**Kick-off: cantilever parasol for hotel and restaurant terraces**

Our terrace customers want shade over a group of tables with no pole among the guests. We will offer them a cantilever parasol: the mast stands at the edge and the canopy hangs out over the seats. We plan 600 a year, built to order.

**What it must do**
- Shade at least 3.6 m, corner to corner.
- Open: at least 2.1 m clear beneath everything that reaches out over the seats.
- Shut: the canopy hangs no lower than 1.4 m, so the tables can stay laid and occupied.
- One member of staff opens or shuts it from beside the mast in two minutes, with no more than 100 N of hand force. It must stay put wherever they let go.
- It stays open in wind up to 50 km/h. Above that, staff shut and secure it.
- It is opened and shut daily, 200 days a season, for five seasons, in rain and full sun, from -10 to 40 °C.
- The cover comes off for winter without the frame being taken apart.

**Fit and weight**
- It bolts to four M12 rods, already cast into the customers' footings at 160 x 80 mm.
- The foot, with any covers, takes up no more than 250 x 180 mm of paving.
- The complete product weighs at most 70 kg. Two people carry it through the hotel and set it up without lifting gear.

**Cost and shop**
Works cost should be about 1,100 euros. We are a small metalworking and sewing shop. We have no foundry, and two fitters build each parasol, so special tooling has to earn its place at this volume.

Please come back with a layout, the load cases behind it, and a plain statement of what is met, what is not, and what we still have to test.

---

**What the wind does to a canopy on one leg**

At 50 km/h the wind pressure is 118 Pa. Gusts arrive before staff do, so I size at 60 km/h: 170 Pa, 1.44 times the load. On 11.3 m² of cloth I take 0.8 of that upward (1,540 N), 0.4 downward (770 N), and 200 N sideways.

The canopy's centre ends up 2.30 m from the mast axis. Uplift therefore puts 1,540 x 2.30 = 3.5 kNm on the foot, before the canopy's own weight takes some off. The side load twists the mast with 200 x 2.30 = 460 Nm.

**Where the canopy goes when it shuts**

The simple layout is a fixed boom with ribs that drop around its end. With the rib hinges at 2.94 m, even a 3.6 m canopy has ribs of about 1.79 m, which hang to 1.15 m. That misses 1.4 m, and the bundle hangs among the guests. Raising the whole canopy by 0.25 m would only just clear it and needs a longer mast, so I let the boom rise as the canopy folds.

I put the boom under the cloth, in the place of the eighth rib. It pivots on a carriage that runs up the mast, and a stay from the mast top holds it. When the carriage climbs 787 mm, the stay swings the boom from 80.8° down to 15.5° above level.

A boom held by the carriage alone would save the stay. But 1,540 N at 2.19 m from the pivot is 3.4 kNm, or 16 kN on axles 210 mm apart. With the stay, the carriage sees 5.1 kN of outward thrust, shared by six rollers.

**Boom and stay**

The stay is 815 mm between pivots and acts 550 mm from the boom's pivot. Uplift pushes it with 1,540 x 2,186 / 550 = 6.1 kN. Because wind from below reverses its load, it is a 60 x 30 mm tube and not a cable.

The boom is a 65 x 40 mm oval 6061-T6 profile with a 48 x 32 mm bore, thickest at top and bottom where it bends. At the outer edge of the stay bracket it bears about 160 MPa, against a yield of 240.

The main pivots are 14 mm stainless pins in PTFE-lined bushes. The boom's root puts 5.4 kN on two 12 mm bushes, 16 MPa, and they need no grease.

**One mast section, two rooms**

The 70 kg limit settles the mast's material. Its walls and web come to at least 1,700 mm², 14 kg over 3 m in aluminium and 40 kg in steel. The complete parasol weighs about 60 kg, so a steel mast would break the limit.

The mast is a 145 x 85 mm extrusion in 6082-T6, which yields at 250 MPa. At 60 km/h I estimate 210 MPa where corners of the stand tube and head block press on it, and 6063-T6 would yield at 170. A 6 mm web divides a closed chamber, for the foot and the gearbox, from an open track for carriage and ropes. The track's 36 mm slot also lets a driver reach the screws in the web.

**A foot that hides inside**

The paving limit leaves only about 50 mm round the mast, so I brace it from inside. An 80 x 60 x 6 mm steel tube, welded to a 15 mm plate, stands inside the mast to 800 mm. At 3.5 kNm it bears about 117 MPa. Two gussets, inside the mast's outline, carry its lower end. Eight M8 screws draw the web against the tube. They sit 21 mm apart, because at 24 mm their 14 mm heads would not pass the track's 36 mm slot. At 24 mm the worst would take 6.8 kN at 60 km/h, so at 21 mm it takes at most 6.8 x 24 / 21 = 7.8 kN. With a button head an M6 is good for about 7 kN, an M8 for about 12.7. The stand is galvanised after welding, and a moulded cover hides plate and nuts.

**Driving it by hand**

The carriage must stay where it is left. A 20 mm screw spindle of 4 mm pitch would do that, but needs 197 turns: about five minutes at 40 a minute. I use a worm and wheel that turn a rope spool.

- A 12 to 1 ratio and a 60 mm rope circle move the carriage 15.7 mm a turn, so opening takes 50 turns.
- For 750 N at the carriage and an efficiency of about 0.4, a 195 mm crank needs 24 N.
- A slip ring lets go at 12 Nm, or 62 N at the grip, and so protects the ropes.
- The worm's lead angle is 4.9°. Greased bronze on steel with a friction of 0.1 holds up to 5.7°.

The open canopy's weight pushes the carriage up and uplift pushes it down, so it is driven both ways. One rope winds on as the other pays out, and a spring keeps both taut.

**Spreading the ribs from the same crank**

The runner that spreads the ribs has to climb 1.5 m, while the carriage climbs 0.79 m. A rope led straight to it falls short. The carriage therefore draws a pulley along inside the boom, and the runner's rope passes round that pulley, which doubles the travel. At the top a pointed peg on the runner seats in a funnel under the crown and centres it. A heavier strut between boom and runner sets the crown's angle.

The opening rope, which draws the pulley, ends in the mast in a spliced eye on the pin of a fork. A 100 mm stud terminal could not turn out through the carriage when boom and canopy come off. The fork stands in a third stop, with its pin 1.15 m above the paving. That is below the carriage and its rigging screw even when the parasol is shut, so pliers reach the pin through the track's slot.

**Making 600 a year without a foundry**

Mast, boom, stay, ribs and struts are extruded, sawn, drilled in jigs and anodised, so holes run square through the faces. Carriage and stay bracket have no castings to start from. They are slices of their own profiles, milled to outline, which puts the fork into the die and leaves little to cut.

Boom ends, mast head and gear housing are milled from bar, with round inside corners for the cutter. Rollers and sheaves are turned from acetal, with clearance for heat. The bronze wheel is hobbed straight across and run in with its worm. Only four pieces justify moulds: foot cover, mast cap, top cap and rib end. They keep thin walls and draft.

To hold cost, the heavy strut uses the stay's profile, both ends of the boom take one part, and all six sheaves are alike. Bushes, 3 mm rope, spring, rigging screw, zip, strap and fasteners are bought.

**Cover**

Eight flat gores of acrylic cloth are sewn over webbing tapes, which are screwed down at both ends of each rib. A zip opens the boom's seam from the hem to the stay, so the cover passes round the stay.

**Order of assembly**

1. Close the gearbox on the bench. Lay the spool in the track, slide the gearbox up the chamber into it, screw both fast, then fit shaft and crank.
2. Run in the carriage, fit stops and top sheave, reeve and tension the winch ropes.
3. Build boom and stay, pin them in place, and screw down the mast head.
4. Add crown, ribs, runner and struts; set the ropes so that the peg seats as the carriage tops out.
5. Lay on the cover, shut zip and ties, fit the caps.
6. Take boom and folded canopy off in one piece: lift the runner to slacken the opening rope, unpin its eye in the mast and tie a line to it, then draw two pivot pins. On site, bolt down the stand, slide the foot cover on to the mast from below, lower the mast over the stand, screw it fast and drop the cover. Then pin boom and canopy on again, draw the eye back with the line, pin it and reset the rope.

**Check against the brief**

- Shade 3.6 m: met, 4.0 m over the cloth's corners.
- Clear height 2.1 m: met. The runner is at 2.36 m, the boom's root at 2.30 m and the carriage, close against the mast, at 2.19 m.
- Shut, 1.4 m: met. The runner hangs at about 1.6 m.
- Hand force and time: 50 turns take 75 seconds at 40 a minute, which leaves 45 for the strap; that has to be timed. The grip never takes more than 62 N, where the ring slips, but whether the crank then still drives the winch is to be checked: the load needs 24 N, which leaves 38 N for the brake's drag.
- Stays where left: missed. The margin in lead angle is small, and shaking may use it up. A friction brake on the worm shaft must hold the carriage without the worm's help, even with the strap off; its torque has to be worked out, and its drag adds to the crank force.
- Wind: to be tested. At 60 km/h I estimate 210 MPa in the mast, against its 250 MPa yield. At 50 km/h that scales to about 146. I also estimate at most 7.8 kN on the worst foot screw, against about 12.7, and 165 mm of movement at the crown. The extruder has to confirm the mast's 3 mm walls in 6082-T6.
- Five seasons of daily use: to be tested, over 1,000 openings and closings, in rain, full sun and from -10 to 40 °C, with ropes, worm wheel and cloth checked for wear.
- Cover off with the frame whole: met. With the top cap, 15 cloth screws, zip and ties undone, it lifts off past the stay.
- Anchor rods: the fit is met, with 13.5 mm holes at 160 x 80 mm. Their strength isn't shown: uplift pulls two of them with 3.5 / 0.16 / 2 = 11 kN each, and the side load adds nearly 4 to one of them. The customers' rods and footings have to be checked for that.
- Foot 250 x 180 mm: met, 205 x 144 mm.
- Mass 70 kg: met, about 60 kg.
- Set up by two people without lifting gear: to be tested. In one piece they would have to lift nearly 50 kg, about 3.7 m tall, over the 800 mm stand. The lift is therefore split: mast, winch, carriage and stay first, about 21 kg, then boom and folded canopy, about 27 kg. Both loads have to be weighed, and both lifts tried.
- Works cost: not costed. Shared parts, sliced profiles and few moulds serve it. Parts, fitters' hours, and dies and moulds spread over 600 a year must be priced against the 1,100 euros before release.

Three more points stay open. Shut, the parasol stands about 3.75 m high. It must then be strapped to the mast, or wind on the upright boom pulls on the return rope. We need a storm speed from the buyer, and must work out strap, mast and foot for it. And the cover has no tension adjuster of its own, so its cut has to be right; if the first cover sags, the tapes need one.

The model that follows still lacks the brake, and must not be released without it.

design.py (build123d, millimetres) builds the pieces and their assembly, and ends with product, the parts list, where each made piece names the folder of its shop programs. Its other words: bodies: what moves as one, the first standing still; joins: how the copies of a body hold; joints: a tree, each at 0 in the pose drawn; stops: copies that meet at the end of a range; loops: pins that close a linkage; couples: gears, screws, belts and cables; cables: drawn only; order: each copy with the way it comes from, and how far; show: about six seconds of the product at work; stands: false if it is held, hung or bolted down; mounted: what a wall, door or bench holds; slings: cloth or cord fast to two bodies; bends: pressed aside as the other moves; carries: the load of its use; yearly: how many are made in a year; spec: the ratings, loads, sizes and flows of such a product; lead: screwed in along its way. Part 1 of 3:

FILE: design.py
"""Side-mast parasol, 4 m. The crank winches a carriage up the mast; a stay swings the boom out, and a rope spreads the ribs."""
from math import acos, asin, atan, atan2, cos, degrees, hypot, pi, radians, sin, sqrt, tan

from build123d import *


# Barrel sections: depth, width, radius of the flanks, corner radius
MAST, BOOM, STAY = (145, 85, 235, 6), (65, 40, 90, 11), (60, 30, 120, 8)
MAST_WALL, BOOM_BORE, STAY_BORE = 3, (48, 32, 86, 7), (55, 25, 117.5, 5.5)
RIB, STRUT, TUBE_WALL = (33, 20, 6), (25, 16, 4), 1.8  # depth, width, corner radius
PLAY = 0.3  # a side, between a profile and what slides on or into it
TIGHT = 0.03  # interference of the press fits in metal

# Mast and foot
MAST_FOOT, MAST_TOP, REEDS, REED_PITCH, REED_R = 59, 3059, 7, 20, 60
WEB_X, WEB, LIP, TRACK_SLOT = 15, 6, 5.5, 36  # the web parts the chamber from the track
BACK, TRACK_BACK, TRACK_FRONT = MAST_WALL - MAST[0] / 2, WEB_X + WEB / 2, MAST[0] / 2 - LIP
AXLE_X = (TRACK_BACK + TRACK_FRONT) / 2
MAST_RIBS = [(-45, 30.8), (56, 28.4)]  # guide the stand tube, and the rollers by their faces
TRACK_WALL = [(TRACK_BACK, 38), (MAST_RIBS[1][0], 32.6), (MAST_RIBS[1][0], 31.2), (TRACK_FRONT, 28.8)]  # its inside: thicker than the chamber's, and clear of the spool
PORTS, PORT_CORE, PORT_SLIT, PORT_DEPTH = [(9, 35), (9, -35)], 5, 3, 17  # an open screw port at each end of the web, tapped M6 at the top
PORT_BOSS, PORT_FACE, PORT_RECESS = 10, 30.8, (11, 3.5)  # its boss, whose face guides the stand tube; the counterbore in the head's flange
STAND, STAND_HEIGHT, STAND_SCREWS = (80, 60, 9, 6), 800, [(y, z) for z in (110, 170, 700, 760) for y in (10.5, -10.5)]  # M8, whose heads just pass the track's slot  # box section with corner radius and wall
STAND_X = WEB_X - WEB / 2 - STAND[0] / 2
BASE, ANCHORS, ANCHOR_HOLE, DRAIN = 15, (160, 80), 13.5, 30  # four M12 anchor rods, cast into the footing
GUSSET, GUSSET_Y = (60, 8), 21  # length and thickness; its outer face
FOOT, FOOT_SKIRT, FOOT_HEIGHT = (205, 144, 280, 28), 42, 62
HEAD_FLANGE, HEAD_BLOCK, HEAD_DEPTH, HEAD_CHEEKS = 6, (81, 55, 3), 50, (24, 66)
HEAD_SCREWS, CAP_SCREWS, CAP_SKIRT = [(y, z) for z in (-12, -40) for y in (19, -19)], [(-45, 8), (-45, -8)], 8
STRAP, STRAP_Z, PILOT = (25, 2800, 1.5), 2200, 3.8  # the tie strap; the pilot hole of a tapping screw

CRANK_X, CRANK_Z, CRANK_R, CRANK_HUB, CRANK_ARM = -11.5, 1022, 195, (52.2, 78), 12
CRANK_BORE, SLIP_RING, CRANK_GROOVE, SMALL_PIN = 22.5, (13.5, 12), (4.6, 67, 70.5), 3
CRANK_PIN_AT = (6.3, (CRANK_GROOVE[1] + CRANK_GROOVE[2]) / 2)
MODULE, TEETH, SHIFT, WORM_D, WORM_LENGTH, WHEEL_FACE, BACKLASH = 3, 12, 0.4, 35, 28, 20, 0.25
LEAD, HELIX = pi * MODULE, degrees(atan(MODULE / WORM_D))
WHEEL_D = MODULE * TEETH / cos(radians(HELIX))
CENTRES = (WORM_D + WHEEL_D) / 2 + SHIFT * MODULE
HOUSING, HOUSING_Z, GEAR_COVER = (45, 55), (-84, 38), (6, 4)  # depth and width; the cover's plate and spigot
HOUSING_X = WEB_X - WEB / 2 - HOUSING[0] - CRANK_X
WORM_ROOM, WHEEL_ROOM, WORM_POCKETS = 18, 46, ((13, 44), (21.5, 35))  # half its length; the bore; floor and height of each step
HOUSING_SCREWS, COVER_SCREWS = [(y, z) for z in (30, -76) for y in (10.5, -10.5)], [(y, z) for z in (30, -70) for y in (20, -20)]
SHAFT, GEAR_BUSH, WHEEL_BUSH, END_FLOAT = 11.95, (12, 14, 20, 1, 10), (25, 28, 35, 1.5, 11.5), 0.2  # bore, seat, flange, its thickness, length
WORM_HEX, SPOOL_HEX, HEX_PLAY = 14, 19, 0.1  # across the flats
SPOOL_D, SPOOL_FLANGE, SPOOL_LENGTH, SPOOL_RIM, SPOOL_HUB, SPOOL_RECESS, ROPE = 57, 64, 35, 2, 23, 26, 3
SPOOL_X, ROPE_HOLE_AT, KNOT, KNOT_R = TRACK_BACK + 0.5 - CRANK_X, 4, 9, 20.5
SHEAVE_BLOCK, BLOCK_AT, BLOCK_WINDOW, BLOCK_SCREWS = (30, 30, 84), (-13.5, 2720), 56, [(5, 35), (5, -35)]
DRAWBAR, RIGGING = 120, 130  # between the eyes of the return rope's spring, and of its rigging screw
ROSETTE, ROSETTE_Z, NECK = (38, 42, 10), (42.8, 51), 33

# Carriage, boom and stay
SLOPE, STROKE, SWING, PIVOT_X, PIVOT_Z = 15.5, 787, 65, 116, 2333  # the stroke ends 5 short of the dead centre of stay and boom
PIN, GAP, STAY_GAP, FORK, TONGUE = 14, 41, 32.6, 60, 38.4  # pivot pin, inside of the boom's and the stay's forks, their outside, the boom's ends
PIVOT_BUSH = (14.05, 16, 22, 1, 12)  # as GEAR_BUSH
BORE, EYE_R, SHANK_R = PIVOT_BUSH[1], (PIN + 0.2) / 2, (PIN - 0.05) / 2  # a bush's seat; the bore of rollers and sheaves; a turned pin
SHEAVE_D, SHEAVE_WIDTH, SHEAVE_SLOT, ROPE_R = 40, 14, 14.6, 18.5
CARRIAGE_HALF, NOSE, CARRIAGE_PLATE, LEGS, AXLES = 145, 33, (-42, -34), (-92, 33), (-105, 0, 105)
ROLLER_D, ROLLER_WIDTH, STOP, STOP_SCREW_Y = 48.4, 11, (12, 35, 30), 10.5
BOOM_LENGTH, STAY_LENGTH, STAY_X, STAY_OVERHANG = 2160, 815, 55, 20
FOOT_PLUG, FOOT_PIN = 40, 24  # up the stay from its lower pivot
BOOM_REACH, STAY_REACH, STRUT_REACH, PLUG, PLUG_PIN = 42, 33, 48, 45, 30  # from a pivot to its profile; the plug inside
BRACKET_AT, BRACKET_RISE, BRACKET_HALF, BRACKET_FLOOR, BRACKET_BOLT, EAR = 668, 76, 82, 45, 45, 37
PULLEY_AT, PULLEY_BLOCK, PULLEY_EYE, BUSH_SEAT, FORK_FLOOR = 1250, (-45, 22), (-33, -7), 14, 22
KNOT_SEAT, KNOT_FLOOR = 12, 30  # takes the runner rope's washer and knot in the boom's end

# Canopy
RIB_R, BOOM_R, RUNNER_R = 75, 105, 52  # hinge circles
RIB_PIN, RIB_EYE, RIB_PIN_LENGTH, STRUT_PIN_LENGTH = 6, 6.2, 32, 26
RIB_LENGTH, RIB_OVERHANG, RIB_NOSE, STUD_AT, STUD_HOLE, TIP_PIN = 1955, 12, 45, 39, 14, (-15, -4.5)
JOINT_AT, JOINT_DROP, STRUT_LENGTH, STRUT_OVERHANG = 1016, 36, 1011, 10
BOOM_JOINT_AT, BOOM_JOINT_DROP, JOINT_FORK, STRUT_SLOT = 996, 56, 25.4, 16.6
CROWN_R, CROWN_DEPTH, CROWN_SLOT_R, CROWN_PLATE, SOCKET = 88, 50, 50, 3, 34
PLATE_SCREWS = [(72 * cos(radians(a)), 72 * sin(radians(a))) for a in (22.5, 112.5, -22.5, -112.5)]
RUNNER_SCREWS = [(38 * cos(radians(a)), 38 * sin(radians(a))) for a in (22.5, 112.5, 202.5, 292.5)]
CENTRE_TUBE, BOWL_R, BOWL_DEPTH, RUNNER_TOP, RUNNER_SLOT_R, RUNNER_FLOOR = (40, 4), 78, 48, (64, 28), 33, 20
MOUTH_R, MOUTH_HEIGHT = 31, 24
THROAT_R, MOUTH_SPIGOT, MOUTH_PIN_Z, PEG_FLANGE = 12, 22, 12, 2
CAP_R, CAP_HEIGHT, CAP_BOSS_Y = 110, 42, 40
CLOTH, CLOTH_HOLE, SCALLOP, SEAM, COLLAR = 0.5, 94, 25, 12, (250, 20)
TAPE, TAPE_END, CROWN_STUD_AT, HEM, SLIT, ZIP = (20, 1.5), 14, 4, 20, 17, (50, 1)  # widths and thicknesses; half the opening for the zip
RIB_TIE_AT, BOOM_TIES_AT = 1080, (900, 2020)


def along(point, angle, u, v=0):
    """The point (x, z) that lies u along a member which rises at angle, and v above it."""
    c, s = cos(radians(angle)), sin(radians(angle))
    return point[0] + u * c - v * s, point[1] + u * s + v * c


def bearing(a, b):
    return degrees(atan2(b[1] - a[1], b[0] - a[0]))


# The open pose. Canopy points are (radius, z).
PIVOT = (PIVOT_X, PIVOT_Z)
BOOM_TIP, STAY_FOOT = along(PIVOT, SLOPE, BOOM_LENGTH), along(PIVOT, SLOPE, BRACKET_AT, BRACKET_RISE)
STAY_TOP = (STAY_X, STAY_FOOT[1] + sqrt(STAY_LENGTH**2 - (STAY_FOOT[0] - STAY_X) ** 2))
AXIS_X, TAN, COS = BOOM_TIP[0] + BOOM_R, tan(radians(SLOPE)), cos(radians(SLOPE))
APEX = BOOM_TIP[1] + BOOM_R * TAN + BOOM[0] / 2 / COS
RIB_HINGE = (RIB_R, APEX - RIB_R * TAN - RIB[0] / 2 / COS)
RIB_KNEE = along(RIB_HINGE, -SLOPE, JOINT_AT, -JOINT_DROP)
BOOM_KNEE = along((BOOM_R, BOOM_TIP[1]), -SLOPE, BOOM_JOINT_AT, -BOOM_JOINT_DROP)
RUNNER_HINGE = (RUNNER_R, RIB_KNEE[1] - sqrt(STRUT_LENGTH**2 - (RIB_KNEE[0] - RUNNER_R) ** 2))
MAIN_STRUT_LENGTH = hypot(BOOM_KNEE[0] - RUNNER_R, BOOM_KNEE[1] - RUNNER_HINGE[1])
CROWN_Z, RUNNER_Z = RIB_HINGE[1] + RIB_PIN / 2, RUNNER_HINGE[1] + RIB_PIN / 2
TUBE_FOOT = RUNNER_Z + RUNNER_TOP[1] + PEG_FLANGE + MOUTH_HEIGHT
TUBE_LENGTH = CROWN_Z - CROWN_DEPTH + SOCKET - TUBE_FOOT
SIDE_FALL = sin(radians(SLOPE)) * tan(pi / 8)  # of the cloth on each side of a rib
CLOTH_LIFT = TAPE[1] + SIDE_FALL * TAPE[0] / 2
CLOTH_APEX = APEX + CLOTH_LIFT / COS
CAP_Z = CLOTH_APEX + CLOTH + 3 - (CAP_R - 2.5) * TAN
BOSS_Z = CROWN_Z + CROWN_PLATE - CAP_Z
STOPS_Z = (PIVOT_Z - STROKE - CARRIAGE_HALF - STOP[2] / 2, PIVOT_Z + CARRIAGE_HALF + STOP[2] / 2, 1100)  # the third is in reach below the lowered carriage and its rigging screw
HEAD_PIN = (STAY_X, STAY_TOP[1] - MAST_TOP)
RIB_ANGLES, STRUT_ANGLES = range(-135, 136, 45), range(0, 360, 45)
PANEL_TILT = degrees(atan(TAN / cos(pi / 8)))
PANEL_HALF = degrees(asin(COS * sin(pi / 8)))
STUD_RUN = (CLOTH_APEX - RIB_HINGE[1]) * sin(radians(SLOPE)) + RIB_R * COS + RIB_LENGTH + STUD_AT
UP, DOWN = (Align.CENTER, Align.CENTER, Align.MIN), (Align.CENTER, Align.CENTER, Align.MAX)


def barrel(section, inset=0, rotation=0):
    depth, width, flank, corner = section
    with BuildSketch() as outline:
        Rectangle(depth - 2 * inset, 2 * width)
        for side in (1, -1):
            with Locations((0, side * (width / 2 - flank))):
                Circle(flank - inset, mode=Mode.INTERSECT)
        fillet(outline.vertices(), corner - inset)
    return outline.sketch.rotate(Axis.Z, rotation)


def cross_holes(d, *places):
    """Through holes along y, at (x, z)."""
    with Locations(*[(x, 0, z) for x, z in places]):
        Cylinder(d / 2, 200, rotation=(90, 0, 0), mode=Mode.SUBTRACT)


def end_holes(d, x0, x1, *places):
    """Holes along x from x0 to x1, at (y, z)."""
    with Locations(*[((x0 + x1) / 2, y, z) for y, z in places]):
        Cylinder(d / 2, abs(x1 - x0), rotation=(0, 90, 0), mode=Mode.SUBTRACT)


def turned(*points):
    """Revolves an outline of (radius, z) or (radius, z, corner radius) about z."""
    with BuildSketch(Plane.XZ) as outline:
        Polygon(*[p[:2] for p in points], align=None)
        for r, z, corner in (p for p in points if len(p) == 3):
            fillet(outline.vertices().sort_by_distance((r, z, 0))[0], corner)
    revolve(outline.sketch, Axis.Z)


# Mast and foot
def mast_section():
    spread = degrees(REED_PITCH * (REEDS - 1) / MAST[2])
    hollow = split(barrel(MAST, MAST_WALL), Plane.YZ.offset(WEB_X), Keep.BOTTOM)
    with BuildSketch() as section:
        with Locations((0, MAST[1] / 2 - MAST[2])), PolarLocations(MAST[2] - REED_R - 0.02, REEDS, 90 - spread / 2, spread, endpoint=True):
            Circle(REED_R)
        split(bisect_by=Plane.ZX)
        mirror(about=Plane.XZ)
        add(barrel(MAST), mode=Mode.INTERSECT)
        add(hollow, mode=Mode.SUBTRACT)
        with Locations((WEB_X, 0)):
            Rectangle(WEB, MAST[1] - MAST_WALL - 1)
        track = Polygon(*[(x, -y) for x, y in TRACK_WALL], *TRACK_WALL[::-1], align=None, mode=Mode.SUBTRACT)
        for x, tip in MAST_RIBS:
            height = MAST[1] / 2 - x * x / 2 / MAST[2] - 2 - tip
            with Locations((x, 0)), GridLocations(0, 2 * tip + height, 1, 2):
                RectangleRounded(3, height, 0.6)
        with Locations((PORTS[0][0], 0)), GridLocations(0, 2 * PORT_FACE + PORT_BOSS, 1, 2):
            Rectangle(PORT_BOSS, PORT_BOSS)
        with Locations(*PORTS):
            Circle(PORT_CORE / 2, mode=Mode.SUBTRACT)
        with Locations((PORTS[0][0], 0)):
            Rectangle(PORT_SLIT, 2 * PORTS[0][1], mode=Mode.SUBTRACT)
        fillet([v for v in section.vertices() if 0 < v.X < WEB_X and abs(abs(v.Y) - PORT_FACE) < 0.01], 0.6)
        fillet([v for v in section.vertices() if track.wire().distance_to(v) < 0.01], 1.5)
        with Locations((MAST[0] / 2, 0)):
            Rectangle(4 * LIP, TRACK_SLOT, mode=Mode.SUBTRACT)
        fillet([v for v in section.vertices() if abs(abs(v.Y) - TRACK_SLOT / 2) < 0.01], 1)
        fillet([v for v in section.vertices() if v.X > -50 and abs(hypot(v.X, abs(v.Y) + MAST[2] - MAST[1] / 2) - MAST[2] + MAST_WALL) < 0.01], 1)
    return section.sketch


MAST_SCREWS = [(y, MAST_TOP + z) for y, z in HEAD_SCREWS]  # M6
WINCH_SCREWS = [(y, CRANK_Z + z) for y, z in HOUSING_SCREWS]  # M6
STOP_SCREWS = [(s * STOP_SCREW_Y, z) for s in (1, -1) for z in STOPS_Z]  # M6
SHEAVE_SCREWS = [(BLOCK_AT[0] + y, BLOCK_AT[1] + z) for y, z in BLOCK_SCREWS]  # M6
SHAFT_WAY = WHEEL_BUSH[0] + 2  # through the web


def make_mast():
    with BuildPart() as mast:
        extrude(Pos(0, 0, MAST_FOOT) * mast_section(), MAST_TOP - MAST_FOOT, dir=(0, 0, 1))
        with Locations((CRANK_X, 0, CRANK_Z)):
            Cylinder(NECK / 2 + 0.5, 50, rotation=(90, 0, 0), align=UP, mode=Mode.SUBTRACT)
        with Locations((0, 0, STRAP_Z)):
            Cylinder(PILOT / 2, 50, rotation=(-90, 0, 0), align=UP, mode=Mode.SUBTRACT)
        with Locations(*[(x, y, MAST_TOP) for x, y in PORTS]):
            Hole(3, PORT_DEPTH)
        end_holes(6.6, BACK - 5, BACK + 1, *MAST_SCREWS)
        end_holes(SHAFT_WAY, WEB_X - WEB, WEB_X + WEB, (0, CRANK_Z - CENTRES))
        end_holes(6.6, WEB_X - WEB, WEB_X + WEB, *WINCH_SCREWS)
        end_holes(9, WEB_X - WEB, WEB_X + WEB, *STAND_SCREWS)
        end_holes(6, WEB_X - WEB, WEB_X + WEB, *STOP_SCREWS, *SHEAVE_SCREWS)
    return mast.part


def make_base_plate():
    with BuildPart() as plate:
        with BuildSketch():
            add(barrel(FOOT, 4.5))
            with GridLocations(*ANCHORS, 2, 2):
                Circle(ANCHOR_HOLE / 2, mode=Mode.SUBTRACT)
            with Locations((STAND_X, 0)):
                Circle(DRAIN / 2, mode=Mode.SUBTRACT)
        extrude(amount=BASE)
    return plate.part


def make_gusset():  # two stiffen the plate before the tube, and the mast stands on them; the heel clears the tube's weld
    length, height = GUSSET[0], MAST_FOOT - BASE
    with BuildPart() as gusset:
        with BuildSketch():
            Polygon((8, 0), (length, 0), (length, height), (0, height), (0, 8), align=None)
        extrude(amount=GUSSET[1])
    return gusset.part


def make_stand_tube():  # the mast's web is screwed to it from the track, at top and foot
    depth, width, corner, wall = STAND
    with BuildPart() as tube:
        with BuildSketch(Plane.XY.offset(BASE)):
            RectangleRounded(depth, width, corner)
            RectangleRounded(depth - 2 * wall, width - 2 * wall, corner - wall, mode=Mode.SUBTRACT)
        extrude(amount=STAND_HEIGHT - BASE)
        end_holes(8, 0, depth, *STAND_SCREWS)
    return tube.part


def foot_form(inset):
    with BuildPart() as form:
        for z, step in ((0, 0), (FOOT_SKIRT - inset / 2, 2), (FOOT_HEIGHT - inset, 22)):
            with BuildSketch(Plane.XY.offset(z)):
                add(barrel(FOOT, inset + step))
        loft(ruled=True)
        fillet(form.edges().filter_by_position(Axis.Z, FOOT_SKIRT - 2, FOOT_SKIRT + 1).filter_by(Plane.XY), 8 - inset)
    return form.part


def make_foot_cover():
    with BuildPart() as cover:
        add(foot_form(0))
        add(foot_form(3), mode=Mode.SUBTRACT)
        with BuildSketch(Plane.XY.offset(FOOT_HEIGHT - 2)):  # two ribs stand on the base plate
            with GridLocations(FOOT[0] - 36, 0, 2, 1):
                Rectangle(3, 40)
            add(barrel(FOOT, 5), mode=Mode.INTERSECT)
        extrude(amount=BASE - FOOT_HEIGHT + 2, taper=0.7)
        add(foot_form(0), mode=Mode.INTERSECT)
        extrude(barrel(MAST, -0.6), FOOT_HEIGHT, mode=Mode.SUBTRACT)
    return cover.part


def make_mast_head():  # its flange is screwed down on the mast, its block is screwed into the chamber, and its cheeks carry the stay
    with BuildPart() as head:
        extrude(barrel(MAST, 0.5), HEAD_FLANGE, dir=(0, 0, 1))
        with BuildSketch():
            with Locations((BACK + HEAD_BLOCK[0] / 2, 0)):
                RectangleRounded(*HEAD_BLOCK)
            with Locations((sum(HEAD_CHEEKS) / 2, 0)):
                Rectangle(HEAD_CHEEKS[1] - HEAD_CHEEKS[0], HEAD_BLOCK[1])
                Rectangle(HEAD_CHEEKS[1] - HEAD_CHEEKS[0], STAY_GAP, mode=Mode.SUBTRACT)
        extrude(amount=-HEAD_DEPTH)
        cross_holes(PIN - TIGHT, HEAD_PIN)
        end_holes(6, BACK, BACK + 16, *HEAD_SCREWS)
        with Locations(*[(x, y, HEAD_FLANGE) for x, y in CAP_SCREWS]):
            Hole(2.5, 11)
        with Locations(*[(x, y, HEAD_FLANGE) for x, y in PORTS]):
            CounterBoreHole(3.3, PORT_RECESS[0] / 2, PORT_RECESS[1])
    return head.part


def mast_cap_form(inset):
    with BuildPart() as form:
        extrude(Pos(0, 0, -CAP_SKIRT) * barrel(MAST, inset - 3.2), CAP_SKIRT + 2.5 - inset, taper=1.5)
        with BuildSketch(Plane.XY.offset(2.5 - inset)), Locations((24, 0)):
            RectangleRounded(88 - inset, 52 - inset, 12)
        extrude(amount=4, taper=25)
    return form.part


def make_mast_cap():
    with BuildPart() as cap:
        add(mast_cap_form(0))
        add(mast_cap_form(2.5), mode=Mode.SUBTRACT)
        with Locations(*CAP_SCREWS):
            Hole(2.75)
    return cap.part


# Winch
def make_gear_housing():  # packed with grease and shut on the bench, then slid up the chamber and screwed to the web
    depth, width = HOUSING
    with BuildPart() as housing:
        with Locations((HOUSING_X + depth / 2, 0, HOUSING_Z[0])):
            Box(depth, width, HOUSING_Z[1] - HOUSING_Z[0], align=UP)
        for floor, height in WORM_POCKETS:
            with BuildSketch(Plane.YZ.offset(floor)):
                RectangleRounded(2 * WORM_ROOM, height, 6.5)
            extrude(amount=-depth, mode=Mode.SUBTRACT)
        end_holes(WHEEL_ROOM, HOUSING_X, WORM_POCKETS[0][0], (0, -CENTRES))
        end_holes(WHEEL_BUSH[1], 0, depth, (0, -CENTRES))
        cross_holes(GEAR_BUSH[1], (0, 0))
        with Locations(Plane.XZ.offset(width / 2)):
            Cylinder(15, width / 2, align=DOWN, mode=Mode.SUBTRACT)  # M30 x 1.5
        end_holes(5, HOUSING_X, HOUSING_X + 13, *COVER_SCREWS)
        end_holes(6, HOUSING_X + depth - 13, HOUSING_X + depth, *HOUSING_SCREWS)
    return housing.part

def make_gear_cover():  # its spigot centres the wheel's rear bush
    plate, spigot = GEAR_COVER
    with BuildPart() as cover:
        with Locations((-plate / 2, 0, HOUSING_Z[0])):
            Box(plate, HOUSING[1], HOUSING_Z[1] - HOUSING_Z[0], align=UP)
        with BuildSketch(Plane.YZ), Locations((0, -CENTRES)):
            Circle((WHEEL_ROOM - 0.1) / 2)
        extrude(amount=spigot)
        end_holes(GEAR_BUSH[1], -plate, spigot, (0, -CENTRES))
        with Locations(*[Plane((-plate, y, z), z_dir=(-1, 0, 0)) for y, z in COVER_SCREWS]):
            CounterSinkHole(2.75, 5.6, counter_sink_angle=90)
    return cover.part


def hexagon(flats):
    with BuildSketch() as outline:
        RegularPolygon(flats / 2, 6, major_radius=False)
    return outline.sketch


WORM_ROOT, WORM_TIP, WORM_SHOULDER = WORM_D / 2 - 1.25 * MODULE, WORM_D / 2 + MODULE, WORM_ROOM - GEAR_BUSH[3] - END_FLOAT / 2
WORM_GROOVE = LEAD / 2 - 2.5 * MODULE * tan(radians(20)) + BACKLASH
WORM_OUTLINE = [(r, side * z) for side in (-1, 1) for r, z in ((0, WORM_SHOULDER), (WORM_ROOT - 0.25, WORM_SHOULDER),
                (WORM_ROOT - 0.25, WORM_LENGTH / 2), (WORM_TIP, WORM_LENGTH / 2 - 2))[::-side]]
SHAFT_OUTLINE = [(0, -27), (SHAFT / 2, -27), (SHAFT / 2, 73.5), (SHAFT / 2 - 0.5, 74), (0, 74)]

def make_worm():  # lies in the housing; the shaft is pushed through it from outside the mast
    flare = WORM_GROOVE / 2 + 7.5 * tan(radians(20))
    with BuildPart() as groove:
        with BuildSketch(Plane.XZ):
            Polygon((WORM_ROOT, WORM_GROOVE / 2), (WORM_ROOT, -WORM_GROOVE / 2), (WORM_ROOT + 7.5, -flare), (WORM_ROOT + 7.5, flare), align=None)
        with BuildLine():
            Helix(LEAD, LEAD, WORM_ROOT)
        sweep(is_frenet=True)
    with BuildPart() as worm:
        turned(*WORM_OUTLINE)
        for turn in range(-3, 2):
            add(Pos(0, 0, (turn + 0.25) * LEAD) * groove.part, mode=Mode.SUBTRACT)
        extrude(hexagon(WORM_HEX + HEX_PLAY), WORM_SHOULDER, both=True, mode=Mode.SUBTRACT)
    return worm.part


def make_worm_shaft():
    with BuildPart() as shaft:
        turned(*SHAFT_OUTLINE)
        extrude(hexagon(WORM_HEX), WORM_SHOULDER, both=True)
        root, start, end = CRANK_GROOVE  # the crank's pin runs in it
        add(ring((root, start), (SHAFT, start), (SHAFT, end), (root, end)), mode=Mode.SUBTRACT)
    return shaft.part


WHEEL_TIP, WHEEL_ROOT, WHEEL_JOURNAL = WHEEL_D / 2 + (1 + SHIFT) * MODULE, WHEEL_D / 2 - (1.25 - SHIFT) * MODULE, WHEEL_BUSH[0] - 0.05
WHEEL_ENDS = (HOUSING_X + GEAR_COVER[1] + GEAR_BUSH[3] + END_FLOAT, WORM_POCKETS[0][0] - WHEEL_BUSH[3] - END_FLOAT)
WHEEL_TAIL, WHEEL_NOSE = HOUSING_X - GEAR_COVER[0] + 1, SPOOL_X + SPOOL_HUB - 0.5
WHEEL_OUTLINE = [(0, WHEEL_TAIL), (SHAFT / 2, WHEEL_TAIL), (SHAFT / 2, WHEEL_ENDS[0]), (10, WHEEL_ENDS[0]), (10, -WHEEL_FACE / 2), (WHEEL_TIP, -WHEEL_FACE / 2),
                 (WHEEL_TIP, WHEEL_FACE / 2), (15, WHEEL_FACE / 2), (15, WHEEL_ENDS[1]), (WHEEL_JOURNAL / 2, WHEEL_ENDS[1]), (WHEEL_JOURNAL / 2, SPOOL_X), (0, SPOOL_X)]


def make_worm_wheel():  # one piece with the spool's shaft; hobbed straight across, without a throat, and run in with its worm
    pitch, base = WHEEL_D / 2, WHEEL_D / 2 * cos(radians(20))
    involute = lambda r: tan(acos(base / r)) - acos(base / r)
    half_gap = lambda r: (pi / 2 - 2 * SHIFT * tan(radians(20))) / TEETH + BACKLASH / WHEEL_D + involute(max(r, base)) - involute(pitch)
    flank = [(r * cos(half_gap(r)), r * sin(half_gap(r))) for r in (base + (WHEEL_TIP + 0.2 - base) * k / 5 for k in range(6))]
    twist = degrees(WHEEL_FACE * tan(radians(HELIX)) / pitch)
    with BuildSketch() as gap:
        with BuildLine():
            Spline(flank)
            Polyline((WHEEL_ROOT, 0), (WHEEL_ROOT, 0.8), (WHEEL_ROOT + 0.45, 1.4), flank[0])
            Line(flank[-1], (WHEEL_TIP + 2, 0))
            mirror(about=Plane.XZ)
        make_face()
    with BuildPart() as wheel:
        turned(*WHEEL_OUTLINE)
        with Locations((0, 0, -WHEEL_FACE / 2)), PolarLocations(0, TEETH, 180 / TEETH - twist / 2):
            add(Solid.extrude_linear_with_rotation(gap.face(), (0, 0, 0), (0, 0, WHEEL_FACE), twist), mode=Mode.SUBTRACT)
        extrude(Pos(0, 0, SPOOL_X) * hexagon(SPOOL_HEX), WHEEL_NOSE - SPOOL_X)
        with Locations((0, 0, WHEEL_NOSE)):
            Hole(4, 17)
    return wheel.part


SPOOL_OUTLINE = [(0, 0), (SPOOL_FLANGE / 2, 0), (SPOOL_FLANGE / 2, SPOOL_RIM), (SPOOL_D / 2, SPOOL_RIM), (SPOOL_D / 2, SPOOL_LENGTH - SPOOL_RIM),
                 (SPOOL_FLANGE / 2, SPOOL_LENGTH - SPOOL_RIM), (SPOOL_FLANGE / 2, SPOOL_LENGTH), (0, SPOOL_LENGTH)]
SPOOL_ROPES = [(1, ROPE_HOLE_AT), (-1, SPOOL_LENGTH - ROPE_HOLE_AT)]  # side and place of the return rope's hole, and of the lift rope's


def make_spool():  # the lift rope winds on where the return rope pays out: 4.2 working and 2 + 2 dead turns, with room for 9 between the holes
    with BuildPart() as spool:
        turned(*SPOOL_OUTLINE)
        extrude(hexagon(SPOOL_HEX + HEX_PLAY), SPOOL_LENGTH, mode=Mode.SUBTRACT)
        with Locations((0, 0, SPOOL_LENGTH)):
            Hole(SPOOL_RECESS / 2, SPOOL_LENGTH - SPOOL_HUB)
            with GridLocations(0, 2 * KNOT_R, 1, 2):  # the ropes' knots lie here, within reach of the track's slot
                Hole(KNOT / 2)
        for side, z in SPOOL_ROPES:
            with Locations((0, side * (KNOT_R + 5), z)):
                Cylinder(ROPE / 2 + 0.25, 10, rotation=(90, 0, 0), mode=Mode.SUBTRACT)
    return spool.part


def make_sheave_block():  # screwed to the web above the upper stop; turns the lift rope down to the carriage
    with BuildPart() as block:
        Box(*SHEAVE_BLOCK, align=(Align.MIN, Align.CENTER, Align.CENTER))
        with BuildSketch(Plane.XZ), Locations((SHEAVE_BLOCK[0] / 2, 0)):
            SlotOverall(BLOCK_WINDOW, SHEAVE_SLOT, rotation=90)
        extrude(amount=SHEAVE_BLOCK[1], both=True, mode=Mode.SUBTRACT)
        end_holes(PIN - TIGHT, 0, SHEAVE_BLOCK[0], (0, 0))
        end_holes(6.6, 0, SHEAVE_BLOCK[0], *BLOCK_SCREWS)
    return block.part


PLUG_OUTLINE = [(0, WORM_ROOM), (14, WORM_ROOM), (15, WORM_ROOM + 1), (15, HOUSING[1] / 2 - 3), (13.9, HOUSING[1] / 2 - 3), (13.9, HOUSING[1] / 2),
                (NECK / 2, HOUSING[1] / 2), (NECK / 2, ROSETTE_Z[0]), (0, ROSETTE_Z[0])]


def make_crank_bearing():  # screwed into the gear housing with M30 x 1.5; its head is the rosette on the mast
    with BuildPart() as plug:
        with BuildSketch(Plane.XY.offset(ROSETTE_Z[0])):
            RectangleRounded(*ROSETTE)
        extrude(amount=ROSETTE_Z[1] - ROSETTE_Z[0])
        chamfer(plug.edges().group_by(Axis.Z)[-1], 1)
        turned(*PLUG_OUTLINE)
        Hole(GEAR_BUSH[1] / 2)
    return plug.part


def make_crank():
    taper = degrees(asin((14 - 8) / CRANK_R))
    with BuildPart() as crank:
        with BuildSketch(Plane.XY.offset(CRANK_HUB[1] - CRANK_ARM)):
            with BuildLine():
                head, tail = CenterArc((0, 0), 14, -taper, 180 + 2 * taper), CenterArc((0, -CRANK_R), 8, 180 + taper, 180 - 2 * taper)
                Line(head @ 1, tail @ 0)
                Line(tail @ 1, head @ 0)
            make_face()
        extrude(amount=CRANK_ARM)
        fillet(crank.edges().group_by(Axis.Z)[-1], 4)
        turned((0, CRANK_HUB[0]), (13, CRANK_HUB[0]), (13, CRANK_HUB[1] - CRANK_ARM), (0, CRANK_HUB[1] - CRANK_ARM))
        with Locations((0, 0, CRANK_HUB[0])):
            Cylinder(6, CRANK_BORE, align=UP, mode=Mode.SUBTRACT)
            Cylinder(SLIP_RING[0] / 2, SLIP_RING[1] + 0.3, align=UP, mode=Mode.SUBTRACT)
        with Locations((0, -CRANK_R)):
            Hole(3)
        end_holes(SMALL_PIN, -20, 20, CRANK_PIN_AT)
    return crank.part


GRIP_OUTLINE = [(4.1, 0), (8, 0), (13.5, 68, 14), (9, 80), (7, 80), (7, 59.4), (4.1, 59.4)]


def make_grip():
    with BuildPart() as grip:
        turned(*GRIP_OUTLINE)
    return grip.part


# Carriage, boom and stay
def carriage_section():
    back, front = CARRIAGE_PLATE
    with BuildSketch() as section:
        with BuildLine():
            Polyline((back, 0), (back, SHEAVE_SLOT / 2), (LEGS[0], SHEAVE_SLOT / 2), (LEGS[0], LEGS[1] / 2), (back, LEGS[1] / 2),
                     (back, FORK / 2), (NOSE + 1, FORK / 2), (NOSE + 1, GAP / 2), (front, GAP / 2), (front, 0))
            mirror(about=Plane.XZ)
        make_face()
        fillet([v for v in section.vertices() if abs(v.Y) > 1 and v.X < NOSE], 1)
    return section.sketch


def gable(half, base, shoulder, centre, radius):
    """An outline 2 x half wide at its base, whose flanks run from the shoulders to a round nose."""
    touch = bearing((0, centre), (half, shoulder)) + degrees(acos(radius / hypot(half, centre - shoulder)))
    with BuildSketch() as outline:
        with BuildLine():
            Polyline((0, base), (half, base), (half, shoulder), along((0, centre), touch, radius))
            CenterArc((0, centre), radius, touch, 90 - touch)
            mirror(about=Plane.YZ)
        make_face()
    return outline.sketch


def carriage_side():
    with BuildSketch() as side:
        add(gable(CARRIAGE_HALF, LEGS[0] - 5, CARRIAGE_PLATE[1] + 5, 0, NOSE), rotation=-90)
        fillet([v for v in side.vertices() if abs(v.Y) > CARRIAGE_HALF - 1 and v.X > LEGS[0]], 8)
    return side.sketch


def make_carriage():
    with BuildPart() as carriage:
        extrude(Plane.XZ * carriage_side(), FORK / 2, both=True)
        fillet(carriage.edges().filter_by(Plane.XZ), 3)
        extrude(carriage_section(), CARRIAGE_HALF + 1, both=True, mode=Mode.INTERSECT)
        cross_holes(PIN, (0, 0))
        cross_holes(PIN - TIGHT, *[(AXLE_X - PIVOT_X, z) for z in AXLES])
        end_holes(12, *CARRIAGE_PLATE, (0, 0))  # rope way
    return carriage.part


ROLLER_OUTLINE = [(EYE_R, 0), (ROLLER_D / 2, 0), (ROLLER_D / 2, ROLLER_WIDTH - 1), (ROLLER_D / 2 - 1, ROLLER_WIDTH), (EYE_R, ROLLER_WIDTH)]
SHEAVE_OUTLINE = [(EYE_R, -SHEAVE_WIDTH / 2), (SHEAVE_D / 2, -SHEAVE_WIDTH / 2), (SHEAVE_D / 2, -2), (ROPE_R - ROPE / 2, -2, 1.99), (ROPE_R - ROPE / 2, 2, 1.99),
                  (SHEAVE_D / 2, 2), (SHEAVE_D / 2, SHEAVE_WIDTH / 2), (EYE_R, SHEAVE_WIDTH / 2)]
PIN_GRIP, PIN_SOCKET = FORK + 0.7, (6, 2.5)
PIN_OUTLINE = [(0, 3), (7.5, 3), (9, 1.5), (9, 0), (SHANK_R, 0), (SHANK_R, -PIN_GRIP), (4.5, -PIN_GRIP), (4.5, -PIN_GRIP - 1.15),
               (SHANK_R, -PIN_GRIP - 1.15), (SHANK_R, -PIN_GRIP - 4), (SHANK_R - 0.5, -PIN_GRIP - 4.5), (0, -PIN_GRIP - 4.5)]  # groove for DIN 6799 9


def make_roller():
    with BuildPart() as roller:
        turned(*ROLLER_OUTLINE)
    return roller.part


def make_sheave():
    with BuildPart() as sheave:
        turned(*SHEAVE_OUTLINE)
    return sheave.part


def make_pivot_pin():
    with BuildPart() as pin:
        turned(*PIN_OUTLINE)
        with Locations((0, 0, PIN_OUTLINE[0][1])):
            Hole(PIN_SOCKET[0] / 2, PIN_SOCKET[1])
    return pin.part


def make_stop():  # two end the carriage's travel, behind the winch ropes; a third holds the opening rope's terminal, and the rope runs through the lower one
    with BuildPart() as stop:
        Box(*STOP, align=(Align.MIN, Align.CENTER, Align.CENTER))
        end_holes(6.6, 0, STOP[0], (STOP_SCREW_Y, 0), (-STOP_SCREW_Y, 0))
        with Locations((STOP[0] / 2, 0)):
            Hole(3.3)
    return stop.part


def barrel_tube(section, bore):
    with BuildSketch() as outline:
        add(barrel(section, 0, 90))
        add(barrel(bore, 0, 90), mode=Mode.SUBTRACT)
    return outline.sketch


def box_tube(depth, width, corner):
    with BuildSketch() as outline:
        RectangleRounded(width, depth, corner)
        RectangleRounded(width - 2 * TUBE_WALL, depth - 2 * TUBE_WALL, corner - TUBE_WALL, mode=Mode.SUBTRACT)
    return outline.sketch


def profile(section, start, end):
    extrude(Plane.YZ.offset(start) * section, end - start, dir=(1, 0, 0))


BOOM_PINS = [(BOOM_REACH + PLUG_PIN, 0), (BOOM_LENGTH - BOOM_REACH - PLUG_PIN, 0)]
BOOM_BOLTS = [(BRACKET_AT - BRACKET_BOLT, 0), (BRACKET_AT + BRACKET_BOLT, 0), (BOOM_LENGTH - BOOM_JOINT_AT, 0)]
BOOM_STUD = BOOM_LENGTH + BOOM_R / COS + (BOOM[0] / 2 + CLOTH_LIFT) * TAN - STUD_RUN
STAY_PINS = [(STAY_REACH + PLUG_PIN, 0), (STAY_LENGTH - FOOT_PIN, 0)]
MAIN_STRUT_PINS = [(STRUT_REACH + PLUG_PIN, 0), (MAIN_STRUT_LENGTH - STRUT_REACH - PLUG_PIN, 0)]


def make_boom():
    with BuildPart() as boom:
        profile(barrel_tube(BOOM, BOOM_BORE), BOOM_REACH, BOOM_LENGTH - BOOM_REACH)
        cross_holes(6, *BOOM_PINS)
        cross_holes(8.2, *BOOM_BOLTS)
        with Locations((BOOM_STUD, 0, BOOM[0] / 2)):
            Hole(2.5, 10)
    return boom.part


def make_stay():
    with BuildPart() as stay:
        profile(barrel_tube(STAY, STAY_BORE), STAY_REACH, STAY_LENGTH + STAY_OVERHANG)
        cross_holes(6, *STAY_PINS)
        cross_holes(BORE, (STAY_LENGTH, 0))
    return stay.part


def make_stay_plug():  # fills the stay's foot and seats its bushes
    with BuildPart() as plug:
        profile(barrel(STAY_BORE, PLAY, 90), -FOOT_PLUG, STAY_OVERHANG)
        cross_holes(6, (-FOOT_PIN, 0))
        cross_holes(BORE, (0, 0))
    return plug.part


def make_main_strut():
    with BuildPart() as strut:
        profile(barrel_tube(STAY, STAY_BORE), STRUT_REACH, MAIN_STRUT_LENGTH - STRUT_REACH)
        cross_holes(6, *MAIN_STRUT_PINS)
    return strut.part


def knuckle(outline, nose, bore, reach, socket):
    """An eye about the origin, with a plug that is pinned into a barrel profile."""
    extrude(Plane.YZ.offset(-nose) * outline, nose + reach, dir=(1, 0, 0))
    with BuildSketch(Plane.XZ) as side:
        SlotCenterToCenter(200, 2 * nose + 0.4)
    extrude(Pos(100.2, 0) * side.sketch, FORK, both=True, mode=Mode.INTERSECT)
    extrude(Plane.YZ.offset(reach) * barrel(socket, PLAY, 90), PLUG, dir=(1, 0, 0))
    cross_holes(bore, (0, 0))
    cross_holes(6, (reach + PLUG_PIN, 0))


def make_boom_end():
    outline = barrel(BOOM, 0, 90)
    with BuildPart() as end:
        knuckle(outline, BOOM[0] / 2, BORE, BOOM_REACH, BOOM_BORE)
        with Locations((BUSH_SEAT - 30, 0, 0)), GridLocations(0, TONGUE + 10, 1, 2):
            Box(60, 10, 70, mode=Mode.SUBTRACT)
        with Locations((FORK_FLOOR - 30, 0, 0)):
            Box(60, SHEAVE_SLOT, 70, mode=Mode.SUBTRACT)
        end_holes(8, 0, BOOM_REACH + PLUG, (0, ROPE_R), (0, -ROPE_R))
        end_holes(KNOT_SEAT, FORK_FLOOR, KNOT_FLOOR, (0, ROPE_R), (0, -ROPE_R))  # at both holes, so that it goes in either way up
    return end.part


def make_stay_end():
    outline = barrel(STAY, 0, 90)
    with BuildPart() as end:
        knuckle(outline, STAY[0] / 2, BORE, STAY_REACH, STAY_BORE)
    return end.part


def make_strut_end():
    outline = RectangleRounded(STRUT[1], STRUT[0], STRUT[2])
    with BuildPart() as end:
        knuckle(outline, STRUT[0] / 2, RIB_EYE, STRUT_REACH, STAY_BORE)
    return end.part


def bracket_section():
    with BuildSketch() as section:
        with Locations((0, -BRACKET_FLOOR)):
            RectangleRounded(FORK, BRACKET_FLOOR + BRACKET_RISE + EAR + 20, 16, align=(Align.CENTER, Align.MIN))
        with Locations((0, BRACKET_RISE + EAR + 1)):
            Rectangle(FORK, 20, align=(Align.CENTER, Align.MIN), mode=Mode.SUBTRACT)
        with Locations((0, BOOM[0] / 2 + 6)):
            RectangleRounded(STAY_GAP, 100, 2, align=(Align.CENTER, Align.MIN), mode=Mode.SUBTRACT)
        add(barrel(BOOM, -PLAY, 90), mode=Mode.SUBTRACT)
    return section.sketch


def make_stay_bracket():
    with BuildPart() as bracket:
        with BuildSketch(Plane.XZ) as side:
            add(gable(BRACKET_HALF, -BRACKET_FLOOR - 0.5, 25, BRACKET_RISE, EAR))
            fillet(side.vertices().filter_by_position(Axis.Y, -99, 26).filter_by(lambda v: abs(v.X) > 1), 18)
        extrude(amount=FORK, both=True)
        extrude(Plane.YZ * bracket_section(), BRACKET_HALF, both=True, mode=Mode.INTERSECT)
        cross_holes(PIN, (0, BRACKET_RISE))
        cross_holes(8.2, (-BRACKET_BOLT, 0), (BRACKET_BOLT, 0))
    return bracket.part


def make_pulley_block():  # slides in the boom
    with BuildPart() as block:
        extrude(Plane.YZ.offset(PULLEY_BLOCK[0]) * barrel(BOOM_BORE, 0.5, 90), PULLEY_BLOCK[1] - PULLEY_BLOCK[0], dir=(1, 0, 0))
        with Locations((30 - FORK_FLOOR, 0, 0)):
            Box(60, SHEAVE_SLOT, 70, mode=Mode.SUBTRACT)
        cross_holes(PIN - TIGHT, (0, 0))
        end_holes(4, PULLEY_BLOCK[0], 0, (0, PULLEY_EYE[1]))
        end_holes(12, PULLEY_EYE[0], -FORK_FLOOR, (0, PULLEY_EYE[1]))  # seat of the opening rope's washer and knot
    return block.part


# Canopy
def joint_section(member, wall, drop):
    """Hugs a rib or the boom from below, and forks for its strut."""
    depth, half = member[0] / 2, member[1] / 2 + PLAY
    with BuildSketch() as section:
        with Locations((0, 11)):
            Rectangle(2 * (half + wall), 11 + depth + wall, align=(Align.CENTER, Align.MAX))
            Rectangle(JOINT_FORK, 11 + drop + 11, align=(Align.CENTER, Align.MAX))
            Rectangle(2 * half, 11 + depth + PLAY, align=(Align.CENTER, Align.MAX), mode=Mode.SUBTRACT)
        with Locations((0, -depth - wall)):
            Rectangle(STRUT_SLOT, drop, align=(Align.CENTER, Align.MAX), mode=Mode.SUBTRACT)
        fillet(section.vertices(), 1)
    return section.sketch


RIB_JOINT, BOOM_JOINT, JOINT_HALF = (RIB, 2.4, JOINT_DROP), (BOOM, 4, BOOM_JOINT_DROP), 24


def make_rib_joint():
    with BuildPart() as joint:
        extrude(Plane.YZ * joint_section(*RIB_JOINT), JOINT_HALF, both=True)
        cross_holes(RIB_PIN, (0, 0), (0, -JOINT_DROP))
    return joint.part


def make_boom_joint():
    with BuildPart() as joint:
        extrude(Plane.YZ * joint_section(*BOOM_JOINT), JOINT_HALF, both=True)
        cross_holes(8.2, (0, 0))
        cross_holes(RIB_PIN, (0, -BOOM_JOINT_DROP))
    return joint.part


def make_rib():
    with BuildPart() as rib:
        profile(box_tube(*RIB), -RIB_OVERHANG, RIB_LENGTH)
        cross_holes(RIB_EYE, (0, 0))
        cross_holes(RIB_PIN, (JOINT_AT, 0))
        cross_holes(SMALL_PIN, (RIB_LENGTH + TIP_PIN[0], TIP_PIN[1]))
        with Locations((CROWN_STUD_AT, 0, RIB[0] / 2)):
            Hole(PILOT / 2, 5)
    return rib.part


def make_strut():
    with BuildPart() as strut:
        profile(box_tube(*STRUT), -STRUT_OVERHANG, STRUT_LENGTH + STRUT_OVERHANG)
        cross_holes(RIB_EYE, (0, 0), (STRUT_LENGTH, 0))
    return strut.part

def make_rib_end():
    top, side = RIB[0] / 2, RIB[1] / 2
    with BuildPart() as end:
        with BuildSketch(Plane.XZ):
            with BuildLine():
                Polyline((RIB_NOSE, 5), (RIB_NOSE, top), (0, top), (0, -top))
                RadiusArc((0, -top), (RIB_NOSE, 5), -55)
            make_face()
        extrude(amount=side, both=True, taper=7)
        with BuildSketch():
            Polygon((0, -side), (10, -side), (RIB_NOSE - 5, -4.6), (RIB_NOSE + 1, -2.5), (RIB_NOSE + 1, 2.5), (RIB_NOSE - 5, 4.6), (10, side), (0, side), align=None)
        extrude(amount=top, both=True, mode=Mode.INTERSECT)
        for way in (1, -1):
            with BuildSketch(Plane.XZ.offset(1.5 * way)):
                Polygon((4.5, -12), (18, -9.5), (STUD_AT - 5.5, -1), (STUD_AT - 5.5, top - 4), (4.5, top - 4), align=None)
            extrude(amount=way * side, taper=-1, mode=Mode.SUBTRACT)
        with BuildSketch(Plane.YZ.offset(2)):  # ribbed tenon
            Rectangle(3, RIB[0] - 2 * TUBE_WALL + 0.06)
            for z in (-9, 0, 9):
                with Locations((0, z)):
                    Polygon(*[(y * (side - TUBE_WALL + 0.03), h) for y, h in ((0, 1.4), (-1, 1.2), (-1, -1.2), (0, -1.4), (1, -1.2), (1, 1.2))], align=None)
        extrude(amount=-32)
        with BuildSketch(), Locations((-34.4, 0)):  # draft on the end of the tenon
            Polygon((-5, -12), (5, -12), (4.4, 0), (5, 12), (-5, 12), align=None)
        extrude(amount=top, both=True, mode=Mode.SUBTRACT)
        cross_holes(SMALL_PIN + 0.3, TIP_PIN)
        with Locations((STUD_AT, 0, top)):
            Cone(1.8, 1.95, STUD_HOLE, align=DOWN, mode=Mode.SUBTRACT)
    return end.part

def hinge_slots(angles, start, width):
    with BuildSketch() as slots:
        for angle in angles:
            with Locations(Rot(0, 0, angle) * Pos(start + 50, 0)):
                RectangleRounded(100, width, min(8.2, width / 2 - 2))
    return slots.sketch


def pin_seats(angles, radius, pin, length):
    with BuildSketch() as seats:
        for angle in angles:
            with Locations(Rot(0, 0, angle) * Pos(radius, 0)):
                SlotCenterToCenter(length - 0.3 * pin, pin + 0.2, rotation=90)
    return seats.sketch


def crown_outline():
    with BuildSketch() as outline:
        Circle(CROWN_R)
        with Locations((-BOOM_R + 21, 0)):
            RectangleRounded(80, FORK, 3)
        fillet([v for v in outline.vertices() if abs(hypot(v.X, v.Y) - CROWN_R) < 0.01 and v.X < 0], 8.5)
        add(hinge_slots(RIB_ANGLES, CROWN_SLOT_R, RIB[1] + 0.6), mode=Mode.SUBTRACT)
        add(hinge_slots([180], BOOM_R - 38, GAP), mode=Mode.SUBTRACT)
    return outline.sketch


CROWN_EAR, ROPE_WELL = CROWN_Z - BOOM_TIP[1] - 15, 28


def make_crown():
    with BuildPart() as crown:
        extrude(crown_outline(), CROWN_DEPTH, dir=(0, 0, -1))
        with Locations((-CROWN_R - 30, 0, -CROWN_EAR)):
            Box(60, 100, 20, align=UP, mode=Mode.SUBTRACT)
        extrude(pin_seats(RIB_ANGLES, RIB_R, RIB_PIN, RIB_PIN_LENGTH), RIB_PIN + 0.1, dir=(0, 0, -1), mode=Mode.SUBTRACT)
        extrude(pin_seats([180], ROPE_R, PIN, 30), PIN + 0.1, dir=(0, 0, -1), mode=Mode.SUBTRACT)
        with BuildSketch(), Locations((-40, 0)):
            SlotOverall(96, SHEAVE_SLOT)
        extrude(amount=-ROPE_WELL, mode=Mode.SUBTRACT)
        with Locations(Plane.XY.offset(-CROWN_DEPTH).reverse()):
            CounterBoreHole(4, CENTRE_TUBE[0] / 2 + 0.1, SOCKET)
        with Locations(*PLATE_SCREWS):
            Hole(2.5, 14)
        with GridLocations(0, 2 * CAP_BOSS_Y, 1, 2):
            Hole(2.75)
        cross_holes(PIN, (-BOOM_R, BOOM_TIP[1] - CROWN_Z))
        end_holes(RIB_PIN, 0, CROWN_SLOT_R + 1, (0, SOCKET / 2 - CROWN_DEPTH))
    return crown.part


def make_crown_plate():  # shuts the hinge pins in their seats
    with BuildPart() as plate:
        with BuildSketch():
            Circle(CROWN_R - 1)
            add(hinge_slots(RIB_ANGLES, CROWN_SLOT_R, RIB[1] + 1.4), mode=Mode.SUBTRACT)
            add(hinge_slots([180], BOOM_R - 38, GAP), mode=Mode.SUBTRACT)
            add(hinge_slots([180], -6, SHEAVE_SLOT + 1), mode=Mode.SUBTRACT)
            with Locations(*PLATE_SCREWS, (0, CAP_BOSS_Y), (0, -CAP_BOSS_Y)):
                Circle(2.75, mode=Mode.SUBTRACT)
        extrude(amount=CROWN_PLATE)
    return plate.part


TUBE_NOTCH = (SOCKET + ROPE_WELL - CROWN_DEPTH + 2, SHEAVE_SLOT + 1)  # depth and width


def make_centre_tube():  # bonded and pinned in the crown, and notched for its sheave
    with BuildPart() as tube:
        with BuildSketch():
            Circle(CENTRE_TUBE[0] / 2)
            Circle(CENTRE_TUBE[0] / 2 - CENTRE_TUBE[1], mode=Mode.SUBTRACT)
        extrude(amount=TUBE_LENGTH)
        with BuildSketch(Plane.YZ), Locations((0, TUBE_LENGTH)):
            RectangleRounded(TUBE_NOTCH[1], 2 * TUBE_NOTCH[0], 4.2)
        extrude(amount=-CENTRE_TUBE[0], mode=Mode.SUBTRACT)
        end_holes(RIB_PIN, 0, CENTRE_TUBE[0], (0, TUBE_LENGTH - SOCKET / 2))
        end_holes(SMALL_PIN, 0, CENTRE_TUBE[0], (0, MOUTH_PIN_Z))
    return tube.part


SPIGOT_R = CENTRE_TUBE[0] / 2 - CENTRE_TUBE[1] - 0.15
MOUTH_OUTLINE = [(THROAT_R, MOUTH_SPIGOT), (SPIGOT_R - 1, MOUTH_SPIGOT), (SPIGOT_R, MOUTH_SPIGOT - 1), (SPIGOT_R, 0), (CENTRE_TUBE[0] / 2, 0),
                 (MOUTH_R, 2 - MOUTH_HEIGHT), (MOUTH_R, -MOUTH_HEIGHT), (MOUTH_R - 2, -MOUTH_HEIGHT), (THROAT_R, 2, 10)]


def make_tube_mouth():  # a funnel that gathers the peg from 25 off centre
    with BuildPart() as mouth:
        turned(*MOUTH_OUTLINE)
        end_holes(SMALL_PIN, 0, CENTRE_TUBE[0], (0, MOUTH_PIN_Z))
    return mouth.part


BOWL_OUTLINE = [(0, -BOWL_DEPTH), (33, -BOWL_DEPTH, 110), (BOWL_R, -24, 6), (BOWL_R, -17, 4), (RUNNER_TOP[0] + 2, -10), (RUNNER_TOP[0] + 2, 0), (0, 0)]
TOP_OUTLINE = [(10, 0), (RUNNER_TOP[0], 0), (RUNNER_TOP[0], RUNNER_TOP[1], 16), (10, RUNNER_TOP[1])]
PEG_R, PEG_SHANK, PEG_NOSE = THROAT_R - 0.2, PEG_FLANGE + MOUTH_HEIGHT + MOUTH_SPIGOT - 2, 20
PEG_OUTLINE = [(5, -27), (8.5, -27), (10, -25.5), (10, -5), (8, -5), (8, 0), (MOUTH_R, 0), (MOUTH_R, PEG_FLANGE), (PEG_R, PEG_FLANGE, 3), (PEG_R, PEG_SHANK),
               (4, PEG_SHANK + PEG_NOSE), (2.5, PEG_SHANK + PEG_NOSE), (2.5, 30), (5, 30)]  # M20; the rope's knot sits in the bore


def make_runner_bowl():
    with BuildPart() as bowl:
        turned(*BOWL_OUTLINE)
        extrude(hinge_slots(STRUT_ANGLES, RUNNER_SLOT_R, STRUT_SLOT), RUNNER_FLOOR, dir=(0, 0, -1), mode=Mode.SUBTRACT)
        extrude(pin_seats(STRUT_ANGLES, RUNNER_R, RIB_PIN, STRUT_PIN_LENGTH), RIB_PIN + 0.1, dir=(0, 0, -1), mode=Mode.SUBTRACT)
        with Locations(*RUNNER_SCREWS):
            Hole(2.5, 15)
    return bowl.part


def make_runner_top():
    with BuildPart() as top:
        turned(*TOP_OUTLINE)
        extrude(hinge_slots(STRUT_ANGLES, RUNNER_SLOT_R, STRUT_SLOT), RUNNER_TOP[1], dir=(0, 0, 1), mode=Mode.SUBTRACT)
        with Locations(*RUNNER_SCREWS):
            Hole(2.75)
    return top.part


def make_peg():
    with BuildPart() as peg:
        turned(*PEG_OUTLINE)
    return peg.part


def make_top_cap():
    with BuildPart() as cap:
        with Locations((0, 0, BOSS_Z)), GridLocations(0, 2 * CAP_BOSS_Y, 1, 2):  # screw bosses
            Cone(4.8, 5.2, CAP_HEIGHT, align=UP)
            Cone(2, 1.65, 30 - BOSS_Z, align=UP, mode=Mode.SUBTRACT)
        add(ring((0, CAP_HEIGHT - 1), (18, CAP_HEIGHT - 1), (CAP_R, 6), (CAP_R, 60), (0, 60)), mode=Mode.SUBTRACT)
        turned((0, CAP_HEIGHT), (18, CAP_HEIGHT, 70), (CAP_R - 0.15, 7), (CAP_R, 0), (CAP_R - 2.5, 0),
               (CAP_R - 2.7, 5.2), (17.5, CAP_HEIGHT - 2.5), (0, CAP_HEIGHT - 2.5))
    return cap.part
